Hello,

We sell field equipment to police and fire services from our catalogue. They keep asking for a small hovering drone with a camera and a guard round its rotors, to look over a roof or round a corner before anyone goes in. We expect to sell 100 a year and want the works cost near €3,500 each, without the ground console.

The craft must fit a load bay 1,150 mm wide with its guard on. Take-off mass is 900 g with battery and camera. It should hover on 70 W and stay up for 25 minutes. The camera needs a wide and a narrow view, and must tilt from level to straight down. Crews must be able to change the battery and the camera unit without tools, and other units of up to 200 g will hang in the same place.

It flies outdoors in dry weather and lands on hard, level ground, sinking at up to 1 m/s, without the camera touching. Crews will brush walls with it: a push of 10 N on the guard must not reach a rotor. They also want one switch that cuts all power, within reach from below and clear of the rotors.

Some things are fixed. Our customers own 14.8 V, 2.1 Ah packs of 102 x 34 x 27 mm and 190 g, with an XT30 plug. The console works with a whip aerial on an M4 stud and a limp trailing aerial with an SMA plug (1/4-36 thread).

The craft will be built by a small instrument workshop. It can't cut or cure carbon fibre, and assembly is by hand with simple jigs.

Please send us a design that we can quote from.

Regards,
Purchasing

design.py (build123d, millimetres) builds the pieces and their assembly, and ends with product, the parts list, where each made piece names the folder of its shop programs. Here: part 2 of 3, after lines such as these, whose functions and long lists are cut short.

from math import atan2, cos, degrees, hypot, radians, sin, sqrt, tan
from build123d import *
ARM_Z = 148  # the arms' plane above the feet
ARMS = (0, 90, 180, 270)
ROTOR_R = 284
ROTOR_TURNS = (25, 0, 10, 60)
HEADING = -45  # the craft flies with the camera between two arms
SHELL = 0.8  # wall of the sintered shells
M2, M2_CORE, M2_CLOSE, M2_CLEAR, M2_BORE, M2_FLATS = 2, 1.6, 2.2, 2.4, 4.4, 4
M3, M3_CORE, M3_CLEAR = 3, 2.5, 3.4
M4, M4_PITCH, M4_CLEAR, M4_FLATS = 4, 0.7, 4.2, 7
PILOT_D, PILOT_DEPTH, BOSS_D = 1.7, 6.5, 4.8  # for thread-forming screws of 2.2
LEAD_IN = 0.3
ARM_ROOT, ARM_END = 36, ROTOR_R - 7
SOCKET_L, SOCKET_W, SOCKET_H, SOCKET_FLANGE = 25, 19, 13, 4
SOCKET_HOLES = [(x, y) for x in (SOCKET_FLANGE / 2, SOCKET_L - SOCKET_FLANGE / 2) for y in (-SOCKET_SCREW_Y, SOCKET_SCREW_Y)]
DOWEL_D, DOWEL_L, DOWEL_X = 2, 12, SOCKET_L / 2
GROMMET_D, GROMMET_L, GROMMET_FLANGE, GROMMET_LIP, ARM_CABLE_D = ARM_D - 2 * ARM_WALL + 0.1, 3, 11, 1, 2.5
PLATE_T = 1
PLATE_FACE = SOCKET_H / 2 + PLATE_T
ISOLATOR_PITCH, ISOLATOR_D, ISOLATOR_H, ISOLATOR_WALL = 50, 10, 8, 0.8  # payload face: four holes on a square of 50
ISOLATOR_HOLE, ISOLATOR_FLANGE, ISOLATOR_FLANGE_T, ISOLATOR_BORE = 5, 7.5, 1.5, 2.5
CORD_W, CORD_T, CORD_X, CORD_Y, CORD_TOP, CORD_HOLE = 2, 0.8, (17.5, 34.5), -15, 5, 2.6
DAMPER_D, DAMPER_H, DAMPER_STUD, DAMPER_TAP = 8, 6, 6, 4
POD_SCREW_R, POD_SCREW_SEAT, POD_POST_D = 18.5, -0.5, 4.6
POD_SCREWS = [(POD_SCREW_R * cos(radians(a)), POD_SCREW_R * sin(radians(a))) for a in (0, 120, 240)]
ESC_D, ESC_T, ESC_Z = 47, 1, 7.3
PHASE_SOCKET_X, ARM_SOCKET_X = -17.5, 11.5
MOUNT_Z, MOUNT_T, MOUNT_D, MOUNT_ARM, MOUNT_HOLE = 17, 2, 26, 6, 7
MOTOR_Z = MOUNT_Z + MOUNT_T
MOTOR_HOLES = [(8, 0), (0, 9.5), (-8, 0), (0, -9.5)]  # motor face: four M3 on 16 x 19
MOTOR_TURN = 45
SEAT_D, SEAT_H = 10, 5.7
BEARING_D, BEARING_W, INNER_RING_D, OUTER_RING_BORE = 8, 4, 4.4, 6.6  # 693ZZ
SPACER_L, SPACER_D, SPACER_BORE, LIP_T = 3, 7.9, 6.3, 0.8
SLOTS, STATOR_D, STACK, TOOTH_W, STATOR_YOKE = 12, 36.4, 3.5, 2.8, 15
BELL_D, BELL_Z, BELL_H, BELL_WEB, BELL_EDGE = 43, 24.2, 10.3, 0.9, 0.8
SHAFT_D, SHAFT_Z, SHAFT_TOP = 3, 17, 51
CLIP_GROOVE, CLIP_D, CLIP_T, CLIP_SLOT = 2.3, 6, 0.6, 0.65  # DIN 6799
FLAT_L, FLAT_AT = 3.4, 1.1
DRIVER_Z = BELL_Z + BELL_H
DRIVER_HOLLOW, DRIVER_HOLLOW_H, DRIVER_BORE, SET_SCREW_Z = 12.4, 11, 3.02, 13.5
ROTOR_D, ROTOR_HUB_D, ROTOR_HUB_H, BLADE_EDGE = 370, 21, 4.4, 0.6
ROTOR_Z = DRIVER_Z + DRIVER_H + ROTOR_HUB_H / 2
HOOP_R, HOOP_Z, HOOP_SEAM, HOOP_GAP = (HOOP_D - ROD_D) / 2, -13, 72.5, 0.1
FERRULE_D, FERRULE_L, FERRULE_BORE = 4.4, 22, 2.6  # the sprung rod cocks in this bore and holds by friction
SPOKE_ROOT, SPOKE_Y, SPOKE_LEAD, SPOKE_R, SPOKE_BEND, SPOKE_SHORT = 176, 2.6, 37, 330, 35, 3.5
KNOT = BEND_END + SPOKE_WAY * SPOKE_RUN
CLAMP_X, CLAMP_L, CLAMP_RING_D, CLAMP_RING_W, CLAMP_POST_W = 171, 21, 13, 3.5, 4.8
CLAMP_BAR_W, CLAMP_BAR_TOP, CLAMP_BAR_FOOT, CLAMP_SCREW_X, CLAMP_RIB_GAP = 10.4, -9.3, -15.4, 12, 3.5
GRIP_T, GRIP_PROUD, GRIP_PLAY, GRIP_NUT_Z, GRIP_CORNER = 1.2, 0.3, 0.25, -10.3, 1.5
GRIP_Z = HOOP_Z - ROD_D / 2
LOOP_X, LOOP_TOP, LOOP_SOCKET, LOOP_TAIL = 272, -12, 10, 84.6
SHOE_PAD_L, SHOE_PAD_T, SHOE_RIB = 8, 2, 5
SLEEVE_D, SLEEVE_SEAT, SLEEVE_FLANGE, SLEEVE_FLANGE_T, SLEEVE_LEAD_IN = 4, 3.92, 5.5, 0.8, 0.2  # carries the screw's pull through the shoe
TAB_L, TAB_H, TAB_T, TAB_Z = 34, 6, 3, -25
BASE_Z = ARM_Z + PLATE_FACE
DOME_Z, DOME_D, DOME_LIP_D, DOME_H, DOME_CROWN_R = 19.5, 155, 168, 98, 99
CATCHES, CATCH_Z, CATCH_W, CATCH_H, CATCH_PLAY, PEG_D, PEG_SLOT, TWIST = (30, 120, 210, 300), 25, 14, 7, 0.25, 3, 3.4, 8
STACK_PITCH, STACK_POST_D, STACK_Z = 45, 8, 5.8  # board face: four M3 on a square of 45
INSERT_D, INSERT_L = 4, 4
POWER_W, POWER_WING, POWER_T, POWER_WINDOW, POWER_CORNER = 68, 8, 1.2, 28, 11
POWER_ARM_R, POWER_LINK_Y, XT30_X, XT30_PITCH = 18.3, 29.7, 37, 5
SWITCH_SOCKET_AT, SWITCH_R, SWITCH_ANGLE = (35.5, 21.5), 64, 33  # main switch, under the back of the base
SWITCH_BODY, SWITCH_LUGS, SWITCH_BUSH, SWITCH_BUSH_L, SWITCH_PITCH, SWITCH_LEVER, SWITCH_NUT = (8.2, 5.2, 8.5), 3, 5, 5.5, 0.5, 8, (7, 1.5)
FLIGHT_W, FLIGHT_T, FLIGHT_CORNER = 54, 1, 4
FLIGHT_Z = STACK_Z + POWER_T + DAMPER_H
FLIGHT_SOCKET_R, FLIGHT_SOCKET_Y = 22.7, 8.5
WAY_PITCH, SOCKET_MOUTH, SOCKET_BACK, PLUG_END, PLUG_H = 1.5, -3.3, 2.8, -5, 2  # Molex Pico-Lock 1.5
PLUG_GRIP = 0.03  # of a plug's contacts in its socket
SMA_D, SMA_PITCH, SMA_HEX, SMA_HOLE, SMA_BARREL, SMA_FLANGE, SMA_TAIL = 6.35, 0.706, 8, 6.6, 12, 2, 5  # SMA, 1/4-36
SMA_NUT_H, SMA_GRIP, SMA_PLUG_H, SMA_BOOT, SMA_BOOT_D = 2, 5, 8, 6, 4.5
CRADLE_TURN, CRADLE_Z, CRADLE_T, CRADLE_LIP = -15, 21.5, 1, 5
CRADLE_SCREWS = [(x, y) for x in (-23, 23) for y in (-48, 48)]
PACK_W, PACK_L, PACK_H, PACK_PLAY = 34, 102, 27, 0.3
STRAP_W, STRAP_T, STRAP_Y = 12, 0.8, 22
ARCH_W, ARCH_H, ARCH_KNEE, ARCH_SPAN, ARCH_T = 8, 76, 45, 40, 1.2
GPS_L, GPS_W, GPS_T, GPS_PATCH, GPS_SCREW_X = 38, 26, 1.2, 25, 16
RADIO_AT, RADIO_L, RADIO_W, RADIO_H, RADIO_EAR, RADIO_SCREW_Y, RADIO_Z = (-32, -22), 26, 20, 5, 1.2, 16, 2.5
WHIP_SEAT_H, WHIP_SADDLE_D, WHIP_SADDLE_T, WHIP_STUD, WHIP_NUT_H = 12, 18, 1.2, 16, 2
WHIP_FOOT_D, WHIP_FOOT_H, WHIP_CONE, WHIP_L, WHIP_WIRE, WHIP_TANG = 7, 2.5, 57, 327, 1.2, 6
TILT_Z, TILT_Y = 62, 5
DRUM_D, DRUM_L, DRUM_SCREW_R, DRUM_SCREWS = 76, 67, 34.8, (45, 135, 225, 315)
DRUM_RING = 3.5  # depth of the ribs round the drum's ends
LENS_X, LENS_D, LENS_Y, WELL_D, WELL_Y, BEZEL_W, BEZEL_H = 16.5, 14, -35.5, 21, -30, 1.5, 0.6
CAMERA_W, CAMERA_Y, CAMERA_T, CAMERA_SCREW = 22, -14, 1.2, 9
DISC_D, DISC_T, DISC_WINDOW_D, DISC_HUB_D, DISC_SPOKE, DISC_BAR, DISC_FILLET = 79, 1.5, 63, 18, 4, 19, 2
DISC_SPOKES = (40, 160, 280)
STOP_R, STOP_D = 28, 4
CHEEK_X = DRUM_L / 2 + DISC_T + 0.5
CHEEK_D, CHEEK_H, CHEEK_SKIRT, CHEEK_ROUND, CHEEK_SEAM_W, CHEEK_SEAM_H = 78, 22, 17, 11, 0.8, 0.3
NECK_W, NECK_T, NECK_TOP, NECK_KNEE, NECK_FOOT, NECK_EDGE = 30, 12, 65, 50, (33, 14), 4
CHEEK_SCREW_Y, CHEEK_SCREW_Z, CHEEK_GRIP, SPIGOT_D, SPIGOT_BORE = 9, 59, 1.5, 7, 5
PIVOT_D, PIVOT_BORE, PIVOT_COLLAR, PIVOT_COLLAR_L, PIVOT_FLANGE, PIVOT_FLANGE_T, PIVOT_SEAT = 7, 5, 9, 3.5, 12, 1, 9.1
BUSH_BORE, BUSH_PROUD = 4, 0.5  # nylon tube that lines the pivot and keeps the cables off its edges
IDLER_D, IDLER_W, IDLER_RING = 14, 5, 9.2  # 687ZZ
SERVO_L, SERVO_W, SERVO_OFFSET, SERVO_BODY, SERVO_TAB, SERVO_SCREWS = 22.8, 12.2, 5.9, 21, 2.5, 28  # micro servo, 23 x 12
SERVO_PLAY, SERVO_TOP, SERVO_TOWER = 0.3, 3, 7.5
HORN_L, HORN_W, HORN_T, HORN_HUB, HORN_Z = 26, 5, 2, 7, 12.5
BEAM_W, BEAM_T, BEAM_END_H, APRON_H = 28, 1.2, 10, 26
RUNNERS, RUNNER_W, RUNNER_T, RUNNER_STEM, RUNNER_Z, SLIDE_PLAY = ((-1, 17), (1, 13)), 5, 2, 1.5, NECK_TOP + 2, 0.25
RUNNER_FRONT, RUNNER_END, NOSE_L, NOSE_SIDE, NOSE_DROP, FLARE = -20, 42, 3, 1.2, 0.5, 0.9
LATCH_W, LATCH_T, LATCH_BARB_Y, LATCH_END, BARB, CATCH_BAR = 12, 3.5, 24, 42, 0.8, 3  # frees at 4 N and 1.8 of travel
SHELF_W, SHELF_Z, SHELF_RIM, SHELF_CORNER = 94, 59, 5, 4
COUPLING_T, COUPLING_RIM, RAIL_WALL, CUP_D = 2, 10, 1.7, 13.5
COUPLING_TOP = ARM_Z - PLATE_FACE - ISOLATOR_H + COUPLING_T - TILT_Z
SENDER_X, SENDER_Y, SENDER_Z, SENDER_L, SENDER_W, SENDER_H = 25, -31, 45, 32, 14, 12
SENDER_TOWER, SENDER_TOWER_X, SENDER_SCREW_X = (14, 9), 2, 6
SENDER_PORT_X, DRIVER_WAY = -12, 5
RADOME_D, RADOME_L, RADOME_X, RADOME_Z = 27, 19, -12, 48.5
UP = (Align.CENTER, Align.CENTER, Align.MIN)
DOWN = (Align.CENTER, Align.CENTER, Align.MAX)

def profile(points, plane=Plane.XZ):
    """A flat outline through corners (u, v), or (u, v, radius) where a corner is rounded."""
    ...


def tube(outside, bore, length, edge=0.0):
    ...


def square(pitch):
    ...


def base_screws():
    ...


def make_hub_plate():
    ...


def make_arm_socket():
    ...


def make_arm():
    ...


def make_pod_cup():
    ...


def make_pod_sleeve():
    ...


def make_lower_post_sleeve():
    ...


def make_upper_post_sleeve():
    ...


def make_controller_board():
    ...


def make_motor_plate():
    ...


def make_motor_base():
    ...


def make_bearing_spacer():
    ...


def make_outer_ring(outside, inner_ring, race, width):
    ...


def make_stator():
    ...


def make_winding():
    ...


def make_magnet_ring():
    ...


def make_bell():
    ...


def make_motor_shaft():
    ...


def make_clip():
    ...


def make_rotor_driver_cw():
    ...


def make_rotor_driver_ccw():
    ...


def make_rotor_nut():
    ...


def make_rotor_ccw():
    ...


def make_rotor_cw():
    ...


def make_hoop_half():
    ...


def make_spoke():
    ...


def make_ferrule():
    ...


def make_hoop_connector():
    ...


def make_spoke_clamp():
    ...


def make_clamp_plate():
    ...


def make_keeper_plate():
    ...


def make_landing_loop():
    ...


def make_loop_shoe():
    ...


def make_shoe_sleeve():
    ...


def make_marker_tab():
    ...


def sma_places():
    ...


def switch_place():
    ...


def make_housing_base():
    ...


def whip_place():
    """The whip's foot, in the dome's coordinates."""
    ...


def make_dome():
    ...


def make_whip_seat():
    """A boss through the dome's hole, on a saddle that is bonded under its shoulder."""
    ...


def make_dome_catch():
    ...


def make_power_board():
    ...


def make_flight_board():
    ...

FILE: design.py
def make_cradle():
    w, l, leg = PACK_W + 2 * (PACK_PLAY + CRADLE_T), PACK_L + 2 * (PACK_PLAY + CRADLE_T), ARCH_SPAN / 2
    radio = [(RADIO_AT[0], RADIO_AT[1] + side * RADIO_SCREW_Y) for side in (-1, 1)]
    with BuildPart() as cradle:
        # tray with its ears and the radio's shelf
        with BuildSketch():
            RectangleRounded(w, l, 2)
            with Locations(*[(0, y) for x, y in CRADLE_SCREWS if x > 0]):
                SlotCenterToCenter(2 * CRADLE_SCREWS[-1][0], 7)
            Rectangle(ARCH_SPAN + 2 * ARCH_T, ARCH_W)
            with Locations(*[((x - w / 2) / 2, y) for x, y in radio]):
                SlotCenterToCenter(-RADIO_AT[0] - w / 2, 7)
            with GridLocations(0, 25, 1, 4):
                RectangleRounded(w - 12, 18, 4, mode=Mode.SUBTRACT)
        extrude(amount=CRADLE_T)
        with BuildSketch():
            RectangleRounded(w, l, 2)
            RectangleRounded(w - 2 * CRADLE_T, l - 2 * CRADLE_T, 1, mode=Mode.SUBTRACT)
        extrude(amount=CRADLE_LIP)
        # arch for the satellite receiver: a T section
        with BuildSketch(Plane.XZ):
            Rectangle(ARCH_SPAN + 2 * ARCH_T, ARCH_H, align=(Align.CENTER, Align.MIN))
            Rectangle(ARCH_SPAN, ARCH_H - ARCH_T, align=(Align.CENTER, Align.MIN), mode=Mode.SUBTRACT)
        extrude(amount=ARCH_W / 2, both=True)
        for side in (-1, 1):
            extrude(profile([(side * (leg + 0.5), 0), (side * (leg + 4), 0), (side * (leg + 4), ARCH_KNEE), (side * (leg + 0.5), ARCH_H)]), CRADLE_T / 2, both=True)
        # screw bosses
        with Locations(*[(x, y, RADIO_Z) for x, y in radio], *[(side * GPS_SCREW_X, 0, ARCH_H) for side in (-1, 1)]):
            Cylinder(BOSS_D / 2, PILOT_DEPTH, align=DOWN)
            Hole(PILOT_D / 2, PILOT_DEPTH)
        with Locations(*CRADLE_SCREWS):
            Hole(M2_CLEAR / 2)
    return cradle.part


# ================================================================ camera unit
def drum_screws():
    return [(DRUM_SCREW_R * cos(radians(a)), DRUM_SCREW_R * sin(radians(a))) for a in DRUM_SCREWS]


def camera_screws():
    return [(x + k * CAMERA_SCREW, k * CAMERA_SCREW) for x in (-LENS_X, LENS_X) for k in (-1, 1)]


def drum_half(side, *more_rings):
    rings = [-(DRUM_L - SHELL) / 2, (DRUM_L - SHELL) / 2, *more_rings]
    with BuildPart() as half:
        with BuildSketch(Plane.YZ):
            Circle(DRUM_D / 2)
            Circle(DRUM_D / 2 - SHELL, mode=Mode.SUBTRACT)
            Rectangle(DRUM_D, 2 * DRUM_D, align=(Align.MIN if side > 0 else Align.MAX, Align.CENTER), mode=Mode.INTERSECT)
        extrude(amount=DRUM_L / 2, both=True)
        with BuildSketch(*[Plane.YZ.offset(x) for x in rings]):
            Circle(DRUM_D / 2 - SHELL / 2)
            Circle(DRUM_D / 2 - DRUM_RING, mode=Mode.SUBTRACT)
            Rectangle(DRUM_D, 2 * DRUM_D, align=(Align.MIN if side > 0 else Align.MAX, Align.CENTER), mode=Mode.INTERSECT)
        extrude(amount=SHELL / 2, both=True)
        for end in (-1, 1):
            with Locations(*[Pos(end * DRUM_L / 2, y, z) * Rot(0, end * 90, 0) for y, z in drum_screws() if y * side > 0]):
                Cylinder(BOSS_D / 2 + 0.3, PILOT_DEPTH + 0.5, align=DOWN)
                Hole(PILOT_D / 2, PILOT_DEPTH + 0.5)
    return half.part


def make_drum_front():
    lenses = [(-LENS_X, 0), (LENS_X, 0)]
    with BuildPart() as bezels:
        with BuildSketch(Plane.XZ):
            with Locations(*lenses):
                Circle(WELL_D / 2 + BEZEL_W)
        extrude(amount=DRUM_D)
        Cylinder(DRUM_D / 2 + BEZEL_H, DRUM_L, rotation=(0, 90, 0), mode=Mode.INTERSECT)
        Cylinder(DRUM_D / 2 - SHELL / 4, DRUM_L, rotation=(0, 90, 0), mode=Mode.SUBTRACT)
    with BuildPart() as front:
        with BuildSketch(Plane.XZ.offset(-WELL_Y - SHELL)):
            with Locations(*lenses):
                Circle(WELL_D / 2 + SHELL)
        extrude(amount=DRUM_D / 2)
        with BuildSketch(Plane.XZ.offset(-CAMERA_Y)):
            with Locations(*camera_screws()):
                Circle(BOSS_D / 2)
        extrude(amount=DRUM_D / 2)
        Cylinder(DRUM_D / 2 - SHELL / 2, DRUM_L, rotation=(0, 90, 0), mode=Mode.INTERSECT)
        add(drum_half(-1))
        add(bezels.part)
        with Locations(Plane.XZ.offset(-WELL_Y)), Locations(*lenses):
            Cylinder(WELL_D / 2, DRUM_D / 2, align=UP, mode=Mode.SUBTRACT)
            Cylinder(LENS_D / 2 + 0.25, 4, mode=Mode.SUBTRACT)
        with Locations(Plane.XZ.offset(-CAMERA_Y)), Locations(*camera_screws()):
            Cylinder(PILOT_D / 2, PILOT_DEPTH, align=UP, mode=Mode.SUBTRACT)
    return front.part


def make_drum_rear():
    lap = DRUM_D / 2 - SHELL - 0.25
    with BuildPart() as rear:
        add(drum_half(1, 0))
        for side in (-1, 1):  # tongues that lap under the front half
            extrude(profile([(-2, side * (lap - 0.1)), (0.3, side * lap), (0.3, side * (lap + 0.5)), (2.5, side * (lap + 0.5)), (1, side * (lap - 0.9)), (-2, side * (lap - 0.9))], Plane.YZ),
                    DRUM_L / 2 - 2, both=True)
    return rear.part


def pivot_disc_outline():
    with BuildSketch() as windows:
        Circle(DISC_WINDOW_D / 2)
        Circle(DISC_HUB_D / 2, mode=Mode.SUBTRACT)
        with PolarLocations(0, len(DISC_SPOKES), DISC_SPOKES[0]):
            Rectangle(DISC_D, DISC_SPOKE, align=(Align.MIN, Align.CENTER), mode=Mode.SUBTRACT)
        fillet(windows.vertices().filter_by(lambda v: abs(v.Y) > 0.01), DISC_FILLET)
    with BuildSketch() as outline:
        Circle(DISC_D / 2)
        add(windows.sketch, mode=Mode.SUBTRACT)
        Circle(PIVOT_SEAT / 2, mode=Mode.SUBTRACT)
    return outline.sketch


def servo_screws():
    return [(0, -SERVO_OFFSET + side * SERVO_SCREWS / 2) for side in (-1, 1)]


def servo_disc_outline():
    with BuildSketch() as windows:
        Circle(DISC_WINDOW_D / 2)
        Rectangle(DISC_BAR, DISC_D, mode=Mode.SUBTRACT)
        fillet(windows.vertices().filter_by(lambda v: abs(v.Y) > 0.01), DISC_FILLET)
        with Locations((0, -SERVO_OFFSET)):
            RectangleRounded(SERVO_W + SERVO_PLAY, SERVO_L + SERVO_PLAY, 1.2)
    with BuildSketch() as outline:
        Circle(DISC_D / 2)
        add(windows.sketch, mode=Mode.SUBTRACT)
    return outline.sketch


def disc(outline, holes):
    with BuildPart() as part:
        extrude(outline, DISC_T)
        with Locations(*holes):
            Hole(M2_CLEAR / 2)
    return part.part


def make_pivot_disc():
    return disc(pivot_disc_outline(), drum_screws())


def make_servo_disc():
    return disc(servo_disc_outline(), drum_screws() + servo_screws())


def make_pivot():
    end = PIVOT_COLLAR_L + IDLER_W
    with BuildPart() as pivot:
        revolve(profile([(PIVOT_BORE / 2, -PIVOT_FLANGE_T), (PIVOT_FLANGE / 2, -PIVOT_FLANGE_T), (PIVOT_FLANGE / 2, 0), (PIVOT_COLLAR / 2, 0),
                         (PIVOT_COLLAR / 2, PIVOT_COLLAR_L), (PIVOT_D / 2, PIVOT_COLLAR_L), (PIVOT_D / 2, end - LEAD_IN), (PIVOT_D / 2 - LEAD_IN, end),
                         (PIVOT_BORE / 2, end)]), Axis.Z)
    return pivot.part


def make_cable_bush():
    return tube(PIVOT_BORE, BUSH_BORE, PIVOT_FLANGE_T + PIVOT_COLLAR_L + IDLER_W + 2 * BUSH_PROUD)


def cheek_cap(inset):
    r, top, foot = CHEEK_D / 2 - inset, CHEEK_H - inset, min(-inset, 0)
    with BuildSketch(Plane.XZ) as cap:
        with BuildLine():
            Polyline((0, top), (0, foot), (r, foot), (r, CHEEK_SKIRT - inset))
            TangentArc((0, top), (r, CHEEK_SKIRT - inset), tangent=(1, 0))
        make_face()
        fillet(cap.vertices().sort_by_distance((r, CHEEK_SKIRT, 0))[0], CHEEK_ROUND - inset)
    return cap.sketch


def cheek_body(inset):
    """A cheek's outside, or with inset its room; z runs outward from the drum, and y up."""
    w = NECK_W / 2 - inset
    half = [(NECK_FOOT[0] - inset, NECK_FOOT[1]), (w, NECK_KNEE - inset / 3, 20 + inset), (w, NECK_TOP - inset, 5 - inset)]
    with BuildPart() as body:
        extrude(profile(half + [(-p[0], *p[1:]) for p in half[::-1]], Plane.XY.offset(inset)), NECK_T - 2 * inset, dir=(0, 0, 1))
        fillet(body.edges().group_by(Axis.Z)[-1].filter_by(lambda e: e.center().Y > NECK_FOOT[1] + 1), NECK_EDGE - inset)
        revolve(cheek_cap(inset), Axis.Z)
    return body.part


def cheek(inside):
    """The shell with what it carries inside, its two screw wells and the hole for the bridge's spigot."""
    screws = [(side * CHEEK_SCREW_Y, CHEEK_SCREW_Z) for side in (-1, 1)]
    with BuildPart() as filling:
        add(inside)
        with Locations(*screws):
            Cylinder(M2_BORE / 2 + SHELL + 0.1, NECK_T, align=UP)
        add(cheek_body(SHELL / 2), mode=Mode.INTERSECT)
    with BuildPart() as shell:
        add(cheek_body(0))
        seam = cheek_cap(-CHEEK_SEAM_H)
        extrude(seam + Rot(0, 0, 180) * seam, CHEEK_SEAM_W / 2, dir=(0, 1, 0), both=True)
        add(cheek_body(SHELL), mode=Mode.SUBTRACT)
        add(filling.part)
        with Locations(*screws):
            Hole(M2_CLEAR / 2)
            with Locations((0, 0, CHEEK_GRIP)):
                Cylinder(M2_BORE / 2 + 0.1, NECK_T, align=UP, mode=Mode.SUBTRACT)
        with Locations((0, CHEEK_SCREW_Z)):
            Cylinder(SPIGOT_D / 2 + 0.2, 4 * SHELL, mode=Mode.SUBTRACT)
    return shell.part


def make_pivot_cheek():
    seat = DRUM_L / 2 + PIVOT_COLLAR_L - CHEEK_X
    with BuildPart() as carrier:
        with Locations((0, 0, seat + 0.5)), PolarLocations(IDLER_D / 2 + 1, 3, -90):
            Box(CHEEK_D / 2, SHELL, CHEEK_H, align=(Align.MIN, Align.CENTER, Align.MIN))
        with Locations((0, -STOP_R, seat + 0.5)):  # takes the stop's load into the skirt
            Box(CHEEK_D, SHELL, CHEEK_H, align=UP)
        revolve(profile([(IDLER_D / 2 + 0.05 + LEAD_IN, seat), (IDLER_D / 2 + 1.5, seat), (IDLER_D / 2 + 1.5, seat + IDLER_W + 1), (IDLER_D / 2 - 0.8, seat + IDLER_W + 1),
                         (IDLER_D / 2 - 0.8, seat + IDLER_W), (IDLER_D / 2 + 0.05, seat + IDLER_W), (IDLER_D / 2 + 0.05, seat + LEAD_IN)]), Axis.Z)
    with BuildPart() as part:
        add(cheek(carrier.part))
        with Locations((0, -STOP_R, DRUM_L / 2 - CHEEK_X)):
            Cylinder(STOP_D / 2, 12, align=UP)
    return part.part


def horn_outline(play=0.0):
    with BuildSketch() as outline:
        SlotOverall(HORN_L + play, HORN_W + play, rotation=90)
        Circle((HORN_HUB + play) / 2)
    return outline.sketch


def make_servo_cheek():
    floor = DRUM_L / 2 + HORN_Z - CHEEK_X
    with BuildPart() as boss:
        extrude(Pos(0, 0, floor - HORN_T) * horn_outline(2.7), HORN_T + CHEEK_GRIP)
        with Locations((0, 0, floor)):
            Cylinder(M2_BORE / 2 + 1, CHEEK_H, align=UP)
            Box(SHELL, HORN_L, CHEEK_H, align=UP)
    with BuildPart() as part:
        add(cheek(boss.part))
        extrude(Pos(0, 0, floor) * horn_outline(0.3), -HORN_T, mode=Mode.SUBTRACT)
        Hole(M2_CLEAR / 2)
        with Locations((0, 0, floor + CHEEK_GRIP)):
            Cylinder(M2_BORE / 2, CHEEK_H, align=UP, mode=Mode.SUBTRACT)
    return part.part


def sender_screws():
    return [(SENDER_X - 3 + side * SENDER_SCREW_X, SENDER_Z) for side in (-1, 1)]


def slide_section(side, x0, x1, z0, z1, y):
    return profile([(side * x0, z0), (side * x1, z0), (side * x1, z1), (side * x0, z1)], Plane.XZ.offset(-y))


def runner(side, x):
    """A stem and a head, whose nose tapers. Behind the channel the stem stands on the shelf."""
    top, neck = RUNNER_Z + RUNNER_T, RUNNER_END - NOSE_L
    with BuildPart() as part:
        extrude(slide_section(side, x, x + RUNNER_STEM, NECK_TOP, RUNNER_Z, RUNNER_FRONT), neck - RUNNER_FRONT, dir=(0, 1, 0))
        extrude(slide_section(side, x, x + SHELL, SHELF_Z - SHELL, NECK_TOP, (BEAM_W - SHELL) / 2), neck - (BEAM_W - SHELL) / 2, dir=(0, 1, 0))
        extrude(slide_section(side, x, x + RUNNER_W, RUNNER_Z, top, RUNNER_FRONT), neck - RUNNER_FRONT, dir=(0, 1, 0))
        loft([slide_section(side, x, x + RUNNER_W, RUNNER_Z, top, neck),
              slide_section(side, x, x + RUNNER_W - NOSE_SIDE, RUNNER_Z + NOSE_DROP, top - NOSE_DROP, RUNNER_END)])
    return part.part


def rail(side, x):
    """A channel for one runner, flared at its mouth and closed at the back."""
    lip, wall, foot, roof = x + RUNNER_STEM + SLIDE_PLAY, x + RUNNER_W + SLIDE_PLAY, NECK_TOP + SLIDE_PLAY, RUNNER_Z + RUNNER_T + SLIDE_PLAY
    mouth, stop = RUNNER_FRONT - NOSE_L, RUNNER_END + SLIDE_PLAY
    with BuildPart() as part:
        extrude(slide_section(side, lip, wall + RAIL_WALL, foot, roof + RAIL_WALL, mouth), stop + RAIL_WALL - mouth, dir=(0, 1, 0))
        extrude(slide_section(side, x, wall, RUNNER_Z, roof, mouth), stop - mouth, dir=(0, 1, 0), mode=Mode.SUBTRACT)
        loft([slide_section(side, x, wall + FLARE, RUNNER_Z - FLARE, roof + FLARE, mouth), slide_section(side, x, wall, RUNNER_Z, roof, RUNNER_FRONT)], mode=Mode.SUBTRACT)
        loft([slide_section(side, x, lip + FLARE, NECK_TOP, RUNNER_Z, mouth), slide_section(side, x, lip, NECK_TOP, RUNNER_Z, RUNNER_FRONT)], mode=Mode.SUBTRACT)
    return part.part


def make_bridge():
    back, under = SENDER_Y + SENDER_W / 2, NECK_TOP - BEAM_T
    with BuildPart() as bridge:
        # a channel with closed ends
        with Locations((0, 0, NECK_TOP)):
            Box(2 * CHEEK_X, BEAM_W, BEAM_END_H, align=DOWN)
        with Locations((0, 0, under)):
            Box(2 * (CHEEK_X - BEAM_T), BEAM_W - 2 * SHELL, BEAM_END_H, align=DOWN, mode=Mode.SUBTRACT)
        with Locations((0, 0, NECK_TOP - 4)):
            Box(2 * (CHEEK_X - PILOT_DEPTH), BEAM_W, BEAM_END_H, align=DOWN, mode=Mode.SUBTRACT)
        with Locations((0, BEAM_W / 2, NECK_TOP)):  # apron down to the drum
            Box(2 * CHEEK_X - 1, SHELL, APRON_H, align=(Align.CENTER, Align.MAX, Align.MAX))
        for side in (-1, 1):
            with Locations(Pos(side * CHEEK_X, 0, CHEEK_SCREW_Z) * Rot(0, side * 90, 0)):
                Cylinder(SPIGOT_D / 2, SHELL, align=UP)
                Cylinder(SPIGOT_BORE / 2, 4 * BEAM_T, mode=Mode.SUBTRACT)
                with Locations((0, -CHEEK_SCREW_Y), (0, CHEEK_SCREW_Y)):
                    Cylinder(BOSS_D / 2, PILOT_DEPTH, align=DOWN)
                    Hole(PILOT_D / 2, PILOT_DEPTH)
        for side, x in RUNNERS:
            add(runner(side, x))
        with Locations((0, 0, NECK_TOP)):  # rib under the latch's root
            Box(2 * CHEEK_X - 1, BEAM_T, LATCH_T, align=(Align.CENTER, Align.MAX, Align.MAX))
        # latch: a tongue cut free from the web, with its barb and finger tab
        with Locations((0, 0, NECK_TOP)):
            Box(LATCH_W + 2, BEAM_W, 5, align=(Align.CENTER, Align.MIN, Align.MAX), mode=Mode.SUBTRACT)
        extrude(profile([(-BEAM_W / 2 + SHELL / 2, NECK_TOP - LATCH_T), (LATCH_END, NECK_TOP - LATCH_T), (LATCH_END, NECK_TOP), (LATCH_BARB_Y + 5, NECK_TOP), (LATCH_BARB_Y + 1, NECK_TOP + SLIDE_PLAY + BARB),
                         (LATCH_BARB_Y, NECK_TOP + SLIDE_PLAY + BARB), (LATCH_BARB_Y, NECK_TOP), (-BEAM_W / 2 + SHELL / 2, NECK_TOP)], Plane.YZ), LATCH_W / 2, both=True)
        # rear shelf: the tab lands on it, and the thumb bears under it
        front, floor = NECK_W / 2 + 1, SHELF_Z - SHELL
        with BuildSketch(Plane.XY.offset(floor)) as shelf:
            with Locations((0, (front + LATCH_END) / 2)):
                RectangleRounded(SHELF_W, LATCH_END - front, SHELF_CORNER)
            with Locations((0, (BEAM_W - SHELL) / 2)):
                Rectangle(2 * CHEEK_X - 1, SHELF_CORNER, align=(Align.CENTER, Align.MIN))
        extrude(amount=SHELL)
        with BuildSketch(Plane.XY.offset(floor)):
            add(shelf.sketch)
            offset(amount=-SHELL, kind=Kind.INTERSECTION, mode=Mode.SUBTRACT)
            with Locations(*[(side * (LATCH_W / 2 + 1.5), (BEAM_W - SHELL) / 2) for side in (-1, 1)]):
                Rectangle(SHELL, LATCH_END - BEAM_W / 2, align=(Align.CENTER, Align.MIN))
            Rectangle(LATCH_W + 2, 3 * LATCH_END, mode=Mode.SUBTRACT)
        extrude(amount=SHELF_RIM + SHELL)
        # hanger for the video transmitter
        left, right = sender_screws()[0][0] - 4, CHEEK_X - 0.5
        with Locations(((left + right) / 2, back, NECK_TOP)):
            Box(right - left, -BEAM_W / 2 - back + SHELL, BEAM_T, align=(Align.CENTER, Align.MIN, Align.MAX))
            Box(right - left, BEAM_T, NECK_TOP - SENDER_Z + 4, align=(Align.CENTER, Align.MIN, Align.MAX))
        for x in (left + SHELL / 2, right - SHELL / 2):
            extrude(profile([(back + 0.5, under), (-BEAM_W / 2 + SHELL, under), (-BEAM_W / 2 + SHELL, NECK_TOP - 4), (back + 0.5, SENDER_Z + 4)], Plane.YZ.offset(x)), SHELL / 2, both=True)
        for y, hole in ((back, M2_CLEAR), (BEAM_W / 2, DRIVER_WAY)):  # its screws go in through the apron
            with Locations(Plane.XZ.offset(-y)), Locations(*sender_screws()):
                Cylinder(hole / 2, 4 * BEAM_T, mode=Mode.SUBTRACT)
    return bridge.part


def isolator_places():
    return [tuple((Pos(0, -TILT_Y) * Rot(0, 0, -HEADING) * Pos(x, y)).position)[:2] for x, y in square(ISOLATOR_PITCH)]


def make_coupling():
    under, foot = COUPLING_TOP - COUPLING_T, NECK_TOP + SLIDE_PLAY
    with BuildPart() as coupling:
        with BuildSketch(Plane.XY.offset(under)):
            with Locations((0, -TILT_Y)):
                RectangleRounded(ISOLATOR_PITCH + COUPLING_RIM, ISOLATOR_PITCH + COUPLING_RIM, COUPLING_RIM / 2, rotation=HEADING)
                RectangleRounded(ISOLATOR_PITCH - COUPLING_RIM, ISOLATOR_PITCH - COUPLING_RIM, COUPLING_RIM, rotation=HEADING, mode=Mode.SUBTRACT)
        extrude(amount=COUPLING_T)
        for side, x in RUNNERS:
            add(rail(side, x))
        with Locations((0, LATCH_BARB_Y - SLIDE_PLAY, foot)):
            Box(LATCH_W + 2, CATCH_BAR, COUPLING_TOP - foot, align=(Align.CENTER, Align.MAX, Align.MIN))
        with Locations(*[(x, y, COUPLING_TOP) for x, y in isolator_places()]):  # a cup for each isolator
            Cylinder(CUP_D / 2, COUPLING_T + PLATE_T, align=DOWN)
            CounterBoreHole(ISOLATOR_HOLE / 2, CUP_D / 2 - 1.2, COUPLING_T)
    return coupling.part


# ================================================================ bought parts
def make_screw(d, length, head_d, head_h, key=0.0, round_head=0.0):
    with BuildPart() as screw:
        Cylinder(head_d / 2, head_h, align=UP)
        if round_head:
            fillet(screw.edges().sort_by(Axis.Z)[-1], round_head)
        Cylinder(d / 2, length, align=DOWN)
        with BuildSketch(Plane.XY.offset(head_h)):
            if key:
                RegularPolygon(key / 2, 6, major_radius=False)
            else:
                Rectangle(2.2, 0.5)
                Rectangle(0.5, 2.2)
        extrude(amount=-head_h * 0.55, mode=Mode.SUBTRACT)
    return screw.part


def make_set_screw(d, length, key):
    with BuildPart() as screw:
        Cylinder(d / 2, length, align=DOWN)
        chamfer(screw.edges().sort_by(Axis.Z)[0], 0.5)
        with BuildSketch():
            RegularPolygon(key / 2, 6, major_radius=False)
        extrude(amount=-2, mode=Mode.SUBTRACT)
    return screw.part


def make_nut(d, flats, height):
    with BuildPart() as nut:
        with BuildSketch():
            RegularPolygon(flats / 2, 6, major_radius=False)
            Circle(d / 2, mode=Mode.SUBTRACT)
        extrude(amount=height)
    return nut.part


def make_dowel():
    with BuildPart() as dowel:
        Cylinder(DOWEL_D / 2, DOWEL_L, align=UP)
        chamfer(dowel.edges().filter_by(GeomType.CIRCLE), 0.2)
    return dowel.part


def make_grommet():
    with BuildPart() as grommet:
        Cylinder(GROMMET_FLANGE / 2, GROMMET_LIP, align=DOWN)
        Cylinder(GROMMET_D / 2, GROMMET_L, align=UP)
        chamfer(grommet.edges().sort_by(Axis.Z)[-1], 2 * LEAD_IN)
        Hole(ARM_CABLE_D / 2)
    return grommet.part


def make_insert():
    with BuildPart() as insert:
        Cylinder(INSERT_D / 2, INSERT_L, align=DOWN)
        Hole(M3 / 2)
    return insert.part


def make_damper():
    with BuildPart() as damper:
        Cylinder(DAMPER_D / 2, DAMPER_H, align=UP)
        Cylinder(M3 / 2, DAMPER_STUD, align=DOWN)
        with Locations((0, 0, DAMPER_H)):
            Hole(M3 / 2, DAMPER_TAP + 0.5)
    return damper.part


def make_isolator():
    """A hollow ball with a grooved neck at each end, about its middle."""
    h, neck, flange, bore = ISOLATOR_H / 2, ISOLATOR_HOLE / 2 + 0.05, ISOLATOR_FLANGE / 2, ISOLATOR_BORE / 2
    top = h + PLATE_T + ISOLATOR_FLANGE_T
    end = [(0, top), (neck - 0.2, top), (flange, h + PLATE_T + 0.5), (flange, h + PLATE_T), (neck, h + PLATE_T), (neck, h), (flange, h), (flange, h - 1.5)]
    with BuildPart() as ball:
        revolve(profile(end + [(r, -z) for r, z in end[::-1]]), Axis.Z)
        with BuildSketch(Plane.XZ):
            Circle(ISOLATOR_D / 2)
            Rectangle(ISOLATOR_D, ISOLATOR_H, align=(Align.MIN, Align.CENTER), mode=Mode.INTERSECT)
        revolve(axis=Axis.Z)
        Sphere(ISOLATOR_D / 2 - ISOLATOR_WALL, mode=Mode.SUBTRACT)
        Hole(bore)
    return ball.part


def make_safety_cord():
    """It bears under the coupling, and its slack stands inside the hub; heights from the arms' plane."""
    (left, right), foot = CORD_X, -PLATE_FACE - ISOLATOR_H
    inner = lambda t: profile([(left - t, foot - t), (right + t, foot - t), (right + t, CORD_TOP + t, 3 + t), (left - t, CORD_TOP + t, 3 + t)])
    with BuildPart() as cord:
        extrude(inner(CORD_T) - inner(0), CORD_W / 2, both=True)
    return cord.part


def make_switch():
    """The body stands on z = 0, and the lever points down."""
    with BuildPart() as switch:
        Box(*SWITCH_BODY, align=UP)
        Cylinder(SWITCH_BUSH / 2, SWITCH_BUSH_L, align=DOWN)
        with Locations((0, 0, SWITCH_BODY[2])), GridLocations(2.5, 0, 2, 1):
            Box(0.6, 1.5, SWITCH_LUGS, align=UP)
        with Locations(Pos(0, 0, 2 - SWITCH_BUSH_L) * Rot(0, 7, 0)):
            Cylinder(1.1, SWITCH_LEVER + 2, align=DOWN)
    return switch.part


def plug_nose(ways, grip=0.0):
    with BuildPart() as nose:
        with Locations((0, SOCKET_MOUTH, PLUG_H / 2)):
            Box(WAY_PITCH * ways + 1.4, 4, PLUG_H - 0.6 + grip, align=(Align.CENTER, Align.MIN, Align.CENTER))
            with Locations((WAY_PITCH * ways / 2 + 0.7, 0, 0.3)):  # key
                Box(0.5, 4, 0.6, align=(Align.MIN, Align.MIN, Align.CENTER))
    return nose.part


def make_socket(ways):
    with BuildPart() as socket:
        with Locations((0, SOCKET_MOUTH)):
            Box(WAY_PITCH * ways + 3.75, SOCKET_BACK - SOCKET_MOUTH, PLUG_H, align=(Align.CENTER, Align.MIN, Align.MIN))
        add(plug_nose(ways), mode=Mode.SUBTRACT)
    return socket.part


def make_plug(ways):
    with BuildPart() as plug:
        with Locations((0, PLUG_END, PLUG_H / 2)):
            Box(WAY_PITCH * ways + 2.6, SOCKET_MOUTH - PLUG_END, PLUG_H - 0.2, align=(Align.CENTER, Align.MIN, Align.CENTER))
        add(plug_nose(ways, PLUG_GRIP))
    return plug.part


def xt30_outline(inset):
    w, h = 5.1 - inset, 2.6 - inset
    return profile([(-w, -h, h - 0.1), (w, -h), (w, h), (-w, h, h - 0.1)], Plane.XY)


def make_xt30_socket():
    with BuildPart() as socket:
        extrude(xt30_outline(0), 10, dir=(0, 0, 1))
        extrude(Pos(0, 0, 10) * xt30_outline(0.6), 6, dir=(0, 0, -1), mode=Mode.SUBTRACT)
    return socket.part


def make_xt30_plug():
    with BuildPart() as plug:
        extrude(xt30_outline(0), 7, dir=(0, 0, 1))
        extrude(xt30_outline(0.6 - PLUG_GRIP / 2), 6, dir=(0, 0, -1))
    return plug.part


def make_pack():
    with BuildPart() as pack:
        Box(PACK_W, PACK_L, PACK_H, align=UP)
        fillet(pack.edges(), 2)
    return pack.part


def make_strap():
    w, top = PACK_W / 2 + PACK_PLAY + CRADLE_T, CRADLE_T + PACK_H
    inner = lambda t: profile([(-w - t, -t), (w + t, -t), (w + t, top + t, 3 + t), (-w - t, top + t, 3 + t)])
    with BuildPart() as strap:
        extrude(inner(STRAP_T) - inner(0), STRAP_W / 2, both=True)
    return strap.part


def make_receiver():
    with BuildPart() as receiver:
        Box(GPS_L, GPS_W, GPS_T, align=UP)
        with BuildSketch(Plane.XY.offset(GPS_T)):
            RectangleRounded(GPS_PATCH, GPS_PATCH, 3)
        extrude(amount=4)
        with Locations((0, GPS_W / 2 - 3.5)):
            Box(12, 7, PLUG_H, align=DOWN)
        with Locations((-GPS_SCREW_X, 0), (GPS_SCREW_X, 0)):
            Hole(M2_CLEAR / 2)
    return receiver.part


def make_radio():
    with BuildPart() as radio:
        Box(RADIO_W, 2 * RADIO_SCREW_Y + 6, RADIO_EAR, align=UP)
        Box(RADIO_W - 1, RADIO_L, RADIO_H, align=UP)
        with Locations((0, -RADIO_SCREW_Y), (0, RADIO_SCREW_Y)):
            Hole(M2_CLEAR / 2)
    return radio.part


def make_sma_socket():
    """The flange bears on z = 0, and the barrel points down."""
    with BuildPart() as socket:
        with BuildSketch():
            RegularPolygon(SMA_HEX / 2, 6, major_radius=False)
        extrude(amount=SMA_FLANGE)
        Cylinder(1.6, SMA_FLANGE + SMA_TAIL, align=UP)
        Cylinder(SMA_D / 2, SMA_BARREL, align=DOWN)
    return socket.part


def make_sma_plug():
    """The mating face lies on z = 0, and the boot points down."""
    with BuildPart() as plug:
        with Locations((0, 0, SMA_GRIP)):
            Cylinder(SMA_HEX / 2 + 0.25, SMA_PLUG_H, align=DOWN)
        chamfer(plug.edges().filter_by(GeomType.CIRCLE), 0.5)
        Cylinder(SMA_BOOT_D / 2, SMA_PLUG_H - SMA_GRIP + SMA_BOOT, align=DOWN)
        Cylinder(SMA_D / 2, SMA_GRIP, align=UP, mode=Mode.SUBTRACT)
    return plug.part


def make_whip_base():
    """The foot bears on z = 0; the lead leaves through the stud."""
    with BuildPart() as base:
        Cylinder(WHIP_FOOT_D / 2, WHIP_FOOT_H, align=UP)
        chamfer(base.edges().sort_by(Axis.Z)[-1], LEAD_IN)
        Cylinder(M4 / 2, WHIP_STUD, align=DOWN)
        with Locations((0, 0, WHIP_FOOT_H)):
            Hole(WHIP_WIRE / 2, WHIP_TANG)
    return base.part


def make_whip():
    with BuildPart() as whip:
        revolve(profile([(0, 0), (3, 0), (1.2, WHIP_CONE), (WHIP_WIRE / 2, WHIP_CONE + 3), (WHIP_WIRE / 2, WHIP_L), (0, WHIP_L)]), Axis.Z)
        Cylinder(WHIP_WIRE / 2, WHIP_TANG, align=DOWN)
    return whip.part


def make_camera():
    """The board's front lies on z = 0, and the lens points up."""
    with BuildPart() as camera:
        Box(CAMERA_W, CAMERA_W, CAMERA_T, align=DOWN)
        Box(12, 12, CAMERA_T + 2, align=DOWN)
        Box(13, 13, 4, align=UP)
        Cylinder(6, CAMERA_Y - LENS_Y, align=UP)
        with Locations((0, 0, CAMERA_Y - LENS_Y)):
            Cylinder(LENS_D / 2, 7, align=DOWN)
            Hole(4.5, 1.5)
        with Locations((-CAMERA_SCREW, -CAMERA_SCREW), (CAMERA_SCREW, CAMERA_SCREW)):
            Hole(M2_CLEAR / 2)
    return camera.part


def make_lens():
    with BuildPart() as lens:
        with BuildSketch(Plane.XZ):
            with BuildLine():
                Polyline((0, 1.4), (0, 0), (4.5, 0), (4.5, 0.4))
                TangentArc((0, 1.4), (4.5, 0.4), tangent=(1, 0))
            make_face()
        revolve(axis=Axis.Z)
    return lens.part


def make_servo():
    """The tabs bear on z = 0, and the output points up."""
    with BuildPart() as servo:
        with BuildSketch(Plane.XY.offset(-SERVO_BODY)):
            with Locations((0, -SERVO_OFFSET)):
                RectangleRounded(SERVO_W, SERVO_L, 1.2)
        extrude(amount=SERVO_BODY + SERVO_TOP)
        with Locations((0, -SERVO_OFFSET)):
            Box(SERVO_W - 0.4, SERVO_SCREWS + 4.5, SERVO_TAB, align=DOWN)
        Cylinder(5.3, SERVO_TOWER, align=UP)
        with Locations((0, -6)):
            Cylinder(2.8, SERVO_TOWER - 0.5, align=UP)
        with Locations((0, 0, SERVO_TOWER)):
            Hole(2.45, 6)
        with Locations(*servo_screws()):
            Hole(M2_CLEAR / 2 - 0.1)
    return servo.part


def make_servo_horn():
    with BuildPart() as horn:
        extrude(Pos(0, 0, HORN_Z) * horn_outline(), -HORN_T)
        with Locations((0, 0, HORN_Z)):
            Cylinder(HORN_HUB / 2, HORN_Z - SERVO_TOWER - 0.1, align=DOWN)
            Cylinder(2.4, HORN_Z - SERVO_TOWER + 5.9, align=DOWN)
            Hole(M2 / 2, 6)
    return horn.part


def sender_ports():
    """Its two sockets, both open upward: the payload cable's on the tower, the drum's beside it."""
    return [Pos(SENDER_TOWER_X, -PLUG_H / 2, SENDER_H / 2 + SENDER_TOWER[1] + SOCKET_MOUTH) * Rot(-90, 0, 0),
            Pos(SENDER_PORT_X + PLUG_H / 2, 0, SENDER_H / 2 + SOCKET_MOUTH) * Rot(0, 0, 90) * Rot(-90, 0, 0)]

def make_sender():
    with BuildPart() as sender:
        Box(SENDER_L, SENDER_W, SENDER_H)
        with Locations((SENDER_TOWER_X, 0, SENDER_H / 2)):
            Box(SENDER_TOWER[0], SENDER_W, SENDER_TOWER[1], align=UP)
        fillet(sender.edges().filter_by(Axis.Y), 0.8)
        with Locations(Pos(-SENDER_L / 2, 0, RADOME_Z - SENDER_Z - 1) * Rot(0, -90, 0)):
            Cylinder(SMA_D / 2, SENDER_X - SENDER_L / 2 - RADOME_X - RADOME_L / 2 - 3, align=UP)
        with Locations(Plane.XZ.offset(-SENDER_W / 2)), Locations(*[(x - SENDER_X, z - SENDER_Z) for x, z in sender_screws()]):
            Cylinder(M2 / 2, 6, align=UP, mode=Mode.SUBTRACT)
        add([port * plug_nose(6) for port in sender_ports()], mode=Mode.SUBTRACT)
    return sender.part


def make_radome():
    """The video aerial: its socket's floor lies on z = 0, and its cap above."""
    with BuildPart() as radome:
        revolve(profile([(0, 0), (SMA_D / 2, 0), (SMA_D / 2, -SMA_GRIP), (SMA_HEX / 2, -SMA_GRIP), (SMA_HEX / 2, 3), (RADOME_D / 2, 3, 3),
                         (RADOME_D / 2, 3 + RADOME_L, 3), (0, 3 + RADOME_L)]), Axis.Z)
    return radome.part


# ================================================================ places
FLIP = Rot(180, 0, 0)
arms = [Rot(0, 0, a) * Pos(0, 0, ARM_Z) for a in ARMS]
pods = [arm * Pos(ROTOR_R, 0) for arm in arms]
motors = [pod * Pos(0, 0, MOTOR_Z) * Rot(0, 0, MOTOR_TURN) for pod in pods]
rotors = [pod * Rot(0, 0, turn - a) for pod, turn, a in zip(pods, ROTOR_TURNS, ARMS)]
spokes = [arm * Pos(0, 0, HOOP_Z) * side for arm in arms for side in (Pos(), FLIP)]
seams = [Pos(0, 0, ARM_Z + HOOP_Z) * Rot(0, 0, HOOP_SEAM + a) for a in (0, 180)]
housing = Pos(0, 0, BASE_Z)
tray = housing * Rot(0, 0, CRADLE_TURN) * Pos(0, 0, CRADLE_Z)
radio_place = tray * Pos(*RADIO_AT, RADIO_Z)
head = Rot(0, 0, HEADING) * Pos(0, TILT_Y, TILT_Z)
RIGHT, LEFT = Plane.YZ.location, Plane((0, 0, 0), (0, -1, 0), (-1, 0, 0)).location
servo_place = head * Pos(DRUM_L / 2, 0) * RIGHT
pivot_place = head * Pos(-DRUM_L / 2, 0) * LEFT
cameras = [head * Pos(x, CAMERA_Y) * Plane.XZ.location for x in (-LENS_X, LENS_X)]
sma = [housing * place * Pos(0, 0, SHELL) for place in sma_places()]
whip = housing * Pos(0, 0, DOME_Z) * whip_place()
switch = housing * switch_place()
grips = [arm * Pos(CLAMP_X + CLAMP_SCREW_X, 0) for arm in arms] + pods

# Sockets in their boards' coordinates; a socket's mouth faces its own -y.
UNDER = Rot(0, 180, 0)
PHASE_SOCKET = Pos(PHASE_SOCKET_X, 0, ESC_T) * Rot(0, 0, 90)
POD_SOCKET = Pos(ARM_SOCKET_X, 0) * Rot(0, 0, -90) * UNDER
ARM_SOCKETS = [Rot(0, 0, a) * Pos(POWER_ARM_R, 0, POWER_T) * Rot(0, 0, -90) for a in ARMS]
PAYLOAD_SOCKET = Rot(0, 0, HEADING - 90) * Pos(POWER_ARM_R, 0) * Rot(0, 0, -90) * UNDER
POWER_LINK = Pos(0, POWER_LINK_Y, POWER_T) * Rot(0, 0, 180)
PACK_SOCKET = Pos(XT30_X, 0, POWER_T) * Rot(0, 0, 90)
SWITCH_SOCKET = Pos(*SWITCH_SOCKET_AT, POWER_T) * Rot(0, 0, 180)
FLIGHT_LINK = Pos(0, FLIGHT_SOCKET_R, FLIGHT_T) * Rot(0, 0, 180)
GPS_SOCKET = Pos(-FLIGHT_SOCKET_R, FLIGHT_SOCKET_Y, FLIGHT_T) * Rot(0, 0, -90)
RADIO_SOCKET = Pos(-FLIGHT_SOCKET_R, -FLIGHT_SOCKET_Y, FLIGHT_T) * Rot(0, 0, -90)
controllers = [pod * Pos(0, 0, ESC_Z) for pod in pods]
power, flight = housing * Pos(0, 0, STACK_Z), housing * Pos(0, 0, FLIGHT_Z)
three_way = [board * PHASE_SOCKET for board in controllers]
four_way = [board * POD_SOCKET for board in controllers] + [power * s for s in ARM_SOCKETS] + [flight * RADIO_SOCKET]
six_way = [power * PAYLOAD_SOCKET, power * POWER_LINK, flight * FLIGHT_LINK, flight * GPS_SOCKET]
sender = head * Pos(SENDER_X, SENDER_Y, SENDER_Z)
feed_port, drum_port = (sender * port for port in sender_ports())


if __name__ == "__main__":
    def copies(piece, places, local=Pos()):
        return [place * local * piece for place in places]

    def pattern(frames, points, z, turn=Pos()):
        return [frame * Pos(x, y, z) * turn for frame in frames for x, y in points]

    cap_screw, long_screw, form_screw = make_screw(M2, 6, 3.8, 2, 1.5), make_screw(M2, 8, 3.8, 2, 1.5), make_screw(2.2, 6.5, 4.2, 1.8, round_head=0.9)
    small_nut = make_nut(M2, M2_FLATS, 2.2)
    button = lambda length: make_screw(M3, length, 5.7, 1.65, 2, 1.4)
    roots = [arm * Pos(ARM_ROOT, 0) for arm in arms]
    bearing_heights = [Pos(), Pos(0, 0, BEARING_W + SPACER_L)]
    cheeks = [head * Pos(CHEEK_X, 0) * RIGHT, head * Pos(-CHEEK_X, 0) * LEFT]
    shoe_seats = pattern(roots, SOCKET_HOLES[2:], -PLATE_FACE - SHOE_PAD_T)

    assembly = Compound(children=[
        *copies(make_hub_plate(), [Pos(0, 0, ARM_Z - PLATE_FACE), Pos(0, 0, ARM_Z + SOCKET_H / 2)]),  # Hub plate
        *copies(make_arm_socket(), roots),  # Arm socket
        *copies(make_arm(), roots),  # Arm
        *copies(make_dowel(), roots, Pos(DOWEL_X, DOWEL_L / 2) * Rot(90, 0, 0)),  # Dowel
        *copies(make_grommet(), roots, RIGHT),  # Grommet
        *copies(cap_screw, pattern(roots, SOCKET_HOLES, PLATE_FACE)),  # Upper hub screw
        *copies(cap_screw, pattern(roots, SOCKET_HOLES[:2], -PLATE_FACE, FLIP)),  # Lower hub screw
        *copies(make_shoe_sleeve(), shoe_seats),  # Shoe sleeve
        *copies(long_screw, shoe_seats, Pos(0, 0, -SLEEVE_FLANGE_T) * FLIP),  # Shoe screw
        *copies(make_pod_cup(), pods),  # Pod cup
        *copies(make_pod_sleeve(), pods),  # Pod sleeve
        *copies(make_lower_post_sleeve(), pattern(pods, POD_SCREWS, POD_SCREW_SEAT)),  # Lower post sleeve
        *copies(make_upper_post_sleeve(), pattern(pods, POD_SCREWS, ESC_Z + ESC_T)),  # Upper post sleeve
        *copies(make_controller_board(), controllers),  # Controller board
        *copies(make_motor_plate(), pods, Pos(0, 0, MOUNT_Z)),  # Motor plate
        *copies(make_screw(M2, 20, 3.8, 2, 1.5), pattern(pods, POD_SCREWS, POD_SCREW_SEAT, FLIP)),  # Pod screw
        *copies(button(5), pattern(motors, MOTOR_HOLES, -MOUNT_T, FLIP)),  # Motor screw
        *copies(make_motor_base(), motors),  # Motor base
        *copies(make_outer_ring(BEARING_D, INNER_RING_D, OUTER_RING_BORE, BEARING_W), [m * h for m in motors for h in bearing_heights]),  # Bearing outer ring
        *copies(tube(INNER_RING_D, SHAFT_D, BEARING_W), [m * h for m in motors for h in bearing_heights]),  # Bearing inner ring
        *copies(make_bearing_spacer(), motors, Pos(0, 0, BEARING_W)),  # Bearing spacer
        *copies(make_stator(), motors, Pos(0, 0, SEAT_H)),  # Stator
        *copies(make_winding(), motors, Pos(0, 0, SEAT_H + STACK / 2)),  # Winding
        *copies(make_magnet_ring(), rotors, Pos(0, 0, BELL_Z)),  # Magnet ring
        *copies(make_bell(), rotors, Pos(0, 0, BELL_Z)),  # Bell
        *copies(make_motor_shaft(), rotors, Pos(0, 0, SHAFT_Z)),  # Motor shaft
        *copies(make_clip(), rotors, Pos(0, 0, MOTOR_Z - CLIP_T)),  # Shaft clip
        *copies(make_rotor_driver_cw(), rotors[0::2], Pos(0, 0, DRIVER_Z)),  # Rotor driver CW
        *copies(make_rotor_driver_ccw(), rotors[1::2], Pos(0, 0, DRIVER_Z)),  # Rotor driver CCW
        *copies(make_set_screw(M3, 5, 1.5), rotors, Pos(0, FLAT_AT + 5, DRIVER_Z + SET_SCREW_Z) * Rot(-90, 0, 0)),  # Set screw
        *copies(make_rotor_cw(), rotors[0::2], Pos(0, 0, ROTOR_Z)),  # Rotor CW
        *copies(make_rotor_ccw(), rotors[1::2], Pos(0, 0, ROTOR_Z)),  # Rotor CCW
        *copies(make_rotor_nut(), rotors, Pos(0, 0, ROTOR_Z + ROTOR_HUB_H / 2)),  # Rotor nut
        *copies(make_spoke_clamp(), arms, Pos(CLAMP_X, 0)),  # Spoke clamp
        *copies(make_clamp_plate(), grips[:4], Pos(0, 0, GRIP_Z - GRIP_T)),  # Clamp plate
        *copies(make_keeper_plate(), grips[4:], Pos(0, 0, GRIP_Z - GRIP_T)),  # Keeper plate
        *copies(long_screw, grips, Pos(0, 0, GRIP_Z - GRIP_T) * FLIP),  # Grip screw
        *copies(small_nut, grips, Pos(0, 0, GRIP_NUT_Z)),  # Grip nut
        *copies(make_spoke(), spokes, Pos(SPOKE_ROOT, SPOKE_Y)),  # Spoke
        *copies(make_hoop_connector(), spokes, Pos(KNOT) * Rot(0, 0, SPOKE_BEND)),  # Hoop connector
        *copies(make_hoop_half(), seams, Rot(0, 0, HOOP_GAP / 2)),  # Hoop half
        *copies(make_ferrule(), seams, Pos(HOOP_R - 0.06, FERRULE_L / 2) * Rot(90, 0, 0)),  # Ferrule
        *copies(make_landing_loop(), arms, Pos(LOOP_X, 0, LOOP_TOP)),  # Landing loop
        *copies(make_loop_shoe(), roots, Pos(SOCKET_HOLES[-1][0], 0, -PLATE_FACE)),  # Loop shoe
        arms[1] * Pos(LOOP_X, 0, TAB_Z) * make_marker_tab(),  # Marker tab-1
        housing * make_housing_base(),  # Housing base-1
        *copies(form_screw, pattern([housing], base_screws(), -PLATE_T, FLIP)),  # Base screw
        switch * make_switch(),  # Main switch-1
        switch * Pos(0, 0, -SHELL) * FLIP * make_nut(SWITCH_BUSH, *SWITCH_NUT),  # Switch nut-1
        housing * Pos(0, 0, DOME_Z) * make_dome(),  # Dome-1
        *copies(make_dome_catch(), [housing * Rot(0, 0, a) for a in CATCHES], Pos(0, 0, CATCH_Z)),  # Dome catch
        *copies(make_insert(), pattern([power], square(STACK_PITCH), 0)),  # Insert
        power * make_power_board(),  # Power board-1
        flight * make_flight_board(),  # Flight board-1
        *copies(make_damper(), pattern([power], square(STACK_PITCH), POWER_T)),  # Damper
        *copies(button(4), pattern([flight], square(STACK_PITCH), FLIGHT_T)),  # Damper screw
        *copies(make_isolator(), pattern([Pos()], square(ISOLATOR_PITCH), ARM_Z - PLATE_FACE - ISOLATOR_H / 2)),  # Isolator
        power * SWITCH_SOCKET * make_socket(2),  # Two-way socket-1
        power * SWITCH_SOCKET * make_plug(2),  # Two-way plug-1
        *copies(make_socket(3), three_way),  # Phase socket
        *copies(make_plug(3), three_way),  # Phase plug
        *copies(make_socket(4), four_way),  # Four-way socket
        *copies(make_plug(4), four_way),  # Four-way plug
        *copies(make_socket(6), six_way),  # Six-way socket
        *copies(make_plug(6), [*six_way, feed_port, drum_port]),  # Six-way plug
        power * PACK_SOCKET * make_xt30_socket(),  # Pack socket-1
        power * PACK_SOCKET * Pos(0, 0, 10) * make_xt30_plug(),  # Pack plug-1
        tray * make_cradle(),  # Cradle-1
        *copies(form_screw, pattern([tray], CRADLE_SCREWS, CRADLE_T)),  # Cradle screw
        tray * Pos(0, 0, CRADLE_T) * make_pack(),  # Battery-1
        tray * Pos(0, STRAP_Y) * make_strap(),  # Strap-1
        tray * Pos(0, 0, ARCH_H) * make_receiver(),  # Satellite receiver-1
        radio_place * make_radio(),  # Radio-1
        *copies(form_screw, pattern([tray], [(-GPS_SCREW_X, 0), (GPS_SCREW_X, 0)], ARCH_H + GPS_T) + pattern([radio_place], [(0, -RADIO_SCREW_Y), (0, RADIO_SCREW_Y)], RADIO_EAR)),  # Module screw
        *copies(make_sma_socket(), sma),  # Aerial socket
        *copies(make_nut(SMA_D, SMA_HEX, SMA_NUT_H), sma, Pos(0, 0, -SHELL - SMA_NUT_H)),  # Aerial nut
        *copies(make_sma_plug(), sma, Pos(0, 0, -SMA_BARREL)),  # Aerial plug
        whip * make_whip_seat(),  # Whip seat-1
        whip * make_whip_base(),  # Whip base-1
        whip * Pos(0, 0, WHIP_FOOT_H) * make_whip(),  # Whip-1
        whip * Pos(0, 0, -WHIP_SEAT_H) * FLIP * make_nut(M4, M4_FLATS, WHIP_NUT_H),  # Whip nut-1
        head * make_coupling(),  # Coupling-1
        Pos(0, CORD_Y, ARM_Z) * make_safety_cord(),  # Safety cord-1
        head * make_bridge(),  # Bridge-1
        cheeks[0] * make_servo_cheek(),  # Servo cheek-1
        cheeks[1] * make_pivot_cheek(),  # Pivot cheek-1
        *copies(form_screw, pattern(cheeks, [(-CHEEK_SCREW_Y, CHEEK_SCREW_Z), (CHEEK_SCREW_Y, CHEEK_SCREW_Z)], CHEEK_GRIP)),  # Cheek screw
        sender * make_sender(),  # Video transmitter-1
        head * Pos(RADOME_X + RADOME_L / 2 + 3, SENDER_Y, RADOME_Z - 1) * LEFT * make_radome(),  # Video aerial-1
        *copies(cap_screw, [head * Pos(x, SENDER_Y + SENDER_W / 2 + BEAM_T, z) * Rot(-90, 0, 0) for x, z in sender_screws()]),  # Transmitter screw
        head * make_drum_front(),  # Drum front-1
        head * make_drum_rear(),  # Drum rear-1
        servo_place * make_servo_disc(),  # Servo disc-1
        head * Pos(-DRUM_L / 2 - DISC_T, 0) * RIGHT * make_pivot_disc(),  # Pivot disc-1
        *copies(form_screw, pattern([servo_place, pivot_place], drum_screws(), DISC_T)),  # Drum screw
        *copies(make_camera(), cameras),  # Camera
        *copies(make_lens(), cameras, Pos(0, 0, CAMERA_Y - LENS_Y - 1.5)),  # Lens
        *copies(form_screw, pattern(cameras, [(-CAMERA_SCREW, -CAMERA_SCREW), (CAMERA_SCREW, CAMERA_SCREW)], -CAMERA_T, FLIP)),  # Camera screw
        servo_place * make_servo(),  # Servo-1
        servo_place * make_servo_horn(),  # Servo horn-1
        *copies(long_screw, pattern([servo_place], servo_screws(), DISC_T)),  # Servo screw
        *copies(small_nut, pattern([servo_place], servo_screws(), -SERVO_TAB, FLIP)),  # Servo nut
        servo_place * Pos(0, 0, HORN_Z + CHEEK_GRIP) * cap_screw,  # Horn screw-1
        pivot_place * make_pivot(),  # Pivot-1
        pivot_place * Pos(0, 0, -PIVOT_FLANGE_T - BUSH_PROUD) * make_cable_bush(),  # Cable bush-1
        pivot_place * Pos(0, 0, PIVOT_COLLAR_L) * make_outer_ring(IDLER_D, IDLER_RING, IDLER_D - 2, IDLER_W),  # Idler outer ring-1
        pivot_place * Pos(0, 0, PIVOT_COLLAR_L) * tube(IDLER_RING, PIVOT_D, IDLER_W),  # Idler inner ring-1
    ])

    WORLD, ABOVE, BELOW = Pos(), (0, 0, 1), (0, 0, -1)
    BLACK, GREEN, BRIGHT, ANODISED = "#17161a plastic", "#0f5a2a plastic", "aluminium", "#121216 anodised"

    def spot(place, x=0, y=0, z=0):
        return [round(v, 2) for v in (place * Pos(x, y, z)).position]

    def way(place, direction):
        return [round(v, 4) for v in ((place * Pos(direction)).position - place.position).normalized()]

    def named(piece, count, k=0):
        """The k-th set of count copies."""
        return [f"{piece}-{k * count + i + 1}" for i in range(count)]

    def put(names, direction=None, travel=0, place=WORLD):
        step = {"put": [names] if isinstance(names, str) else names}
        return {**step, "from": way(place, direction), "travel": travel} if direction else step

    def group(name, *steps):
        return {"group": name, "steps": list(steps)}

    def cable(d, colour, *points):
        """Points are (place, position, direction), on the frame unless a body is named last."""
        return {"d": d, "finish": f"{colour} rubber", "through": [[p[3] if len(p) > 3 else "frame", spot(p[0], *p[1]), way(p[0], p[2])] for p in points]}

    def out_of(socket, x=0):
        return socket, (x, PLUG_END, PLUG_H / 2), (0, -1, 0)

    def into(socket, x=0, z=PLUG_H / 2):
        return socket, (x, PLUG_END, z), (0, 1, 0)

    def made(folder, material, finish, **more):
        return {"folder": folder, "material": material, "finish": finish, **more}

    def bought(name, material, finish, grams, **more):
        return {"bought": name, "material": material, "finish": finish, "grams": grams, **more}

    def thread(male, d, pitch, start, end):
        return {"male": male, "d": d, "pitch": pitch, "from": list(start), "to": list(end)}

    def handed(piece, k):
        return f"{piece} {'CCW' if k % 2 else 'CW'}-{k // 2 + 1}"

    def plugged(kind, n, socket, board_side=ABOVE):
        return [put(f"{kind} socket-{n}", board_side, 5), put(f"{kind} plug-{n}", (0, -1, 0), 5, socket)]
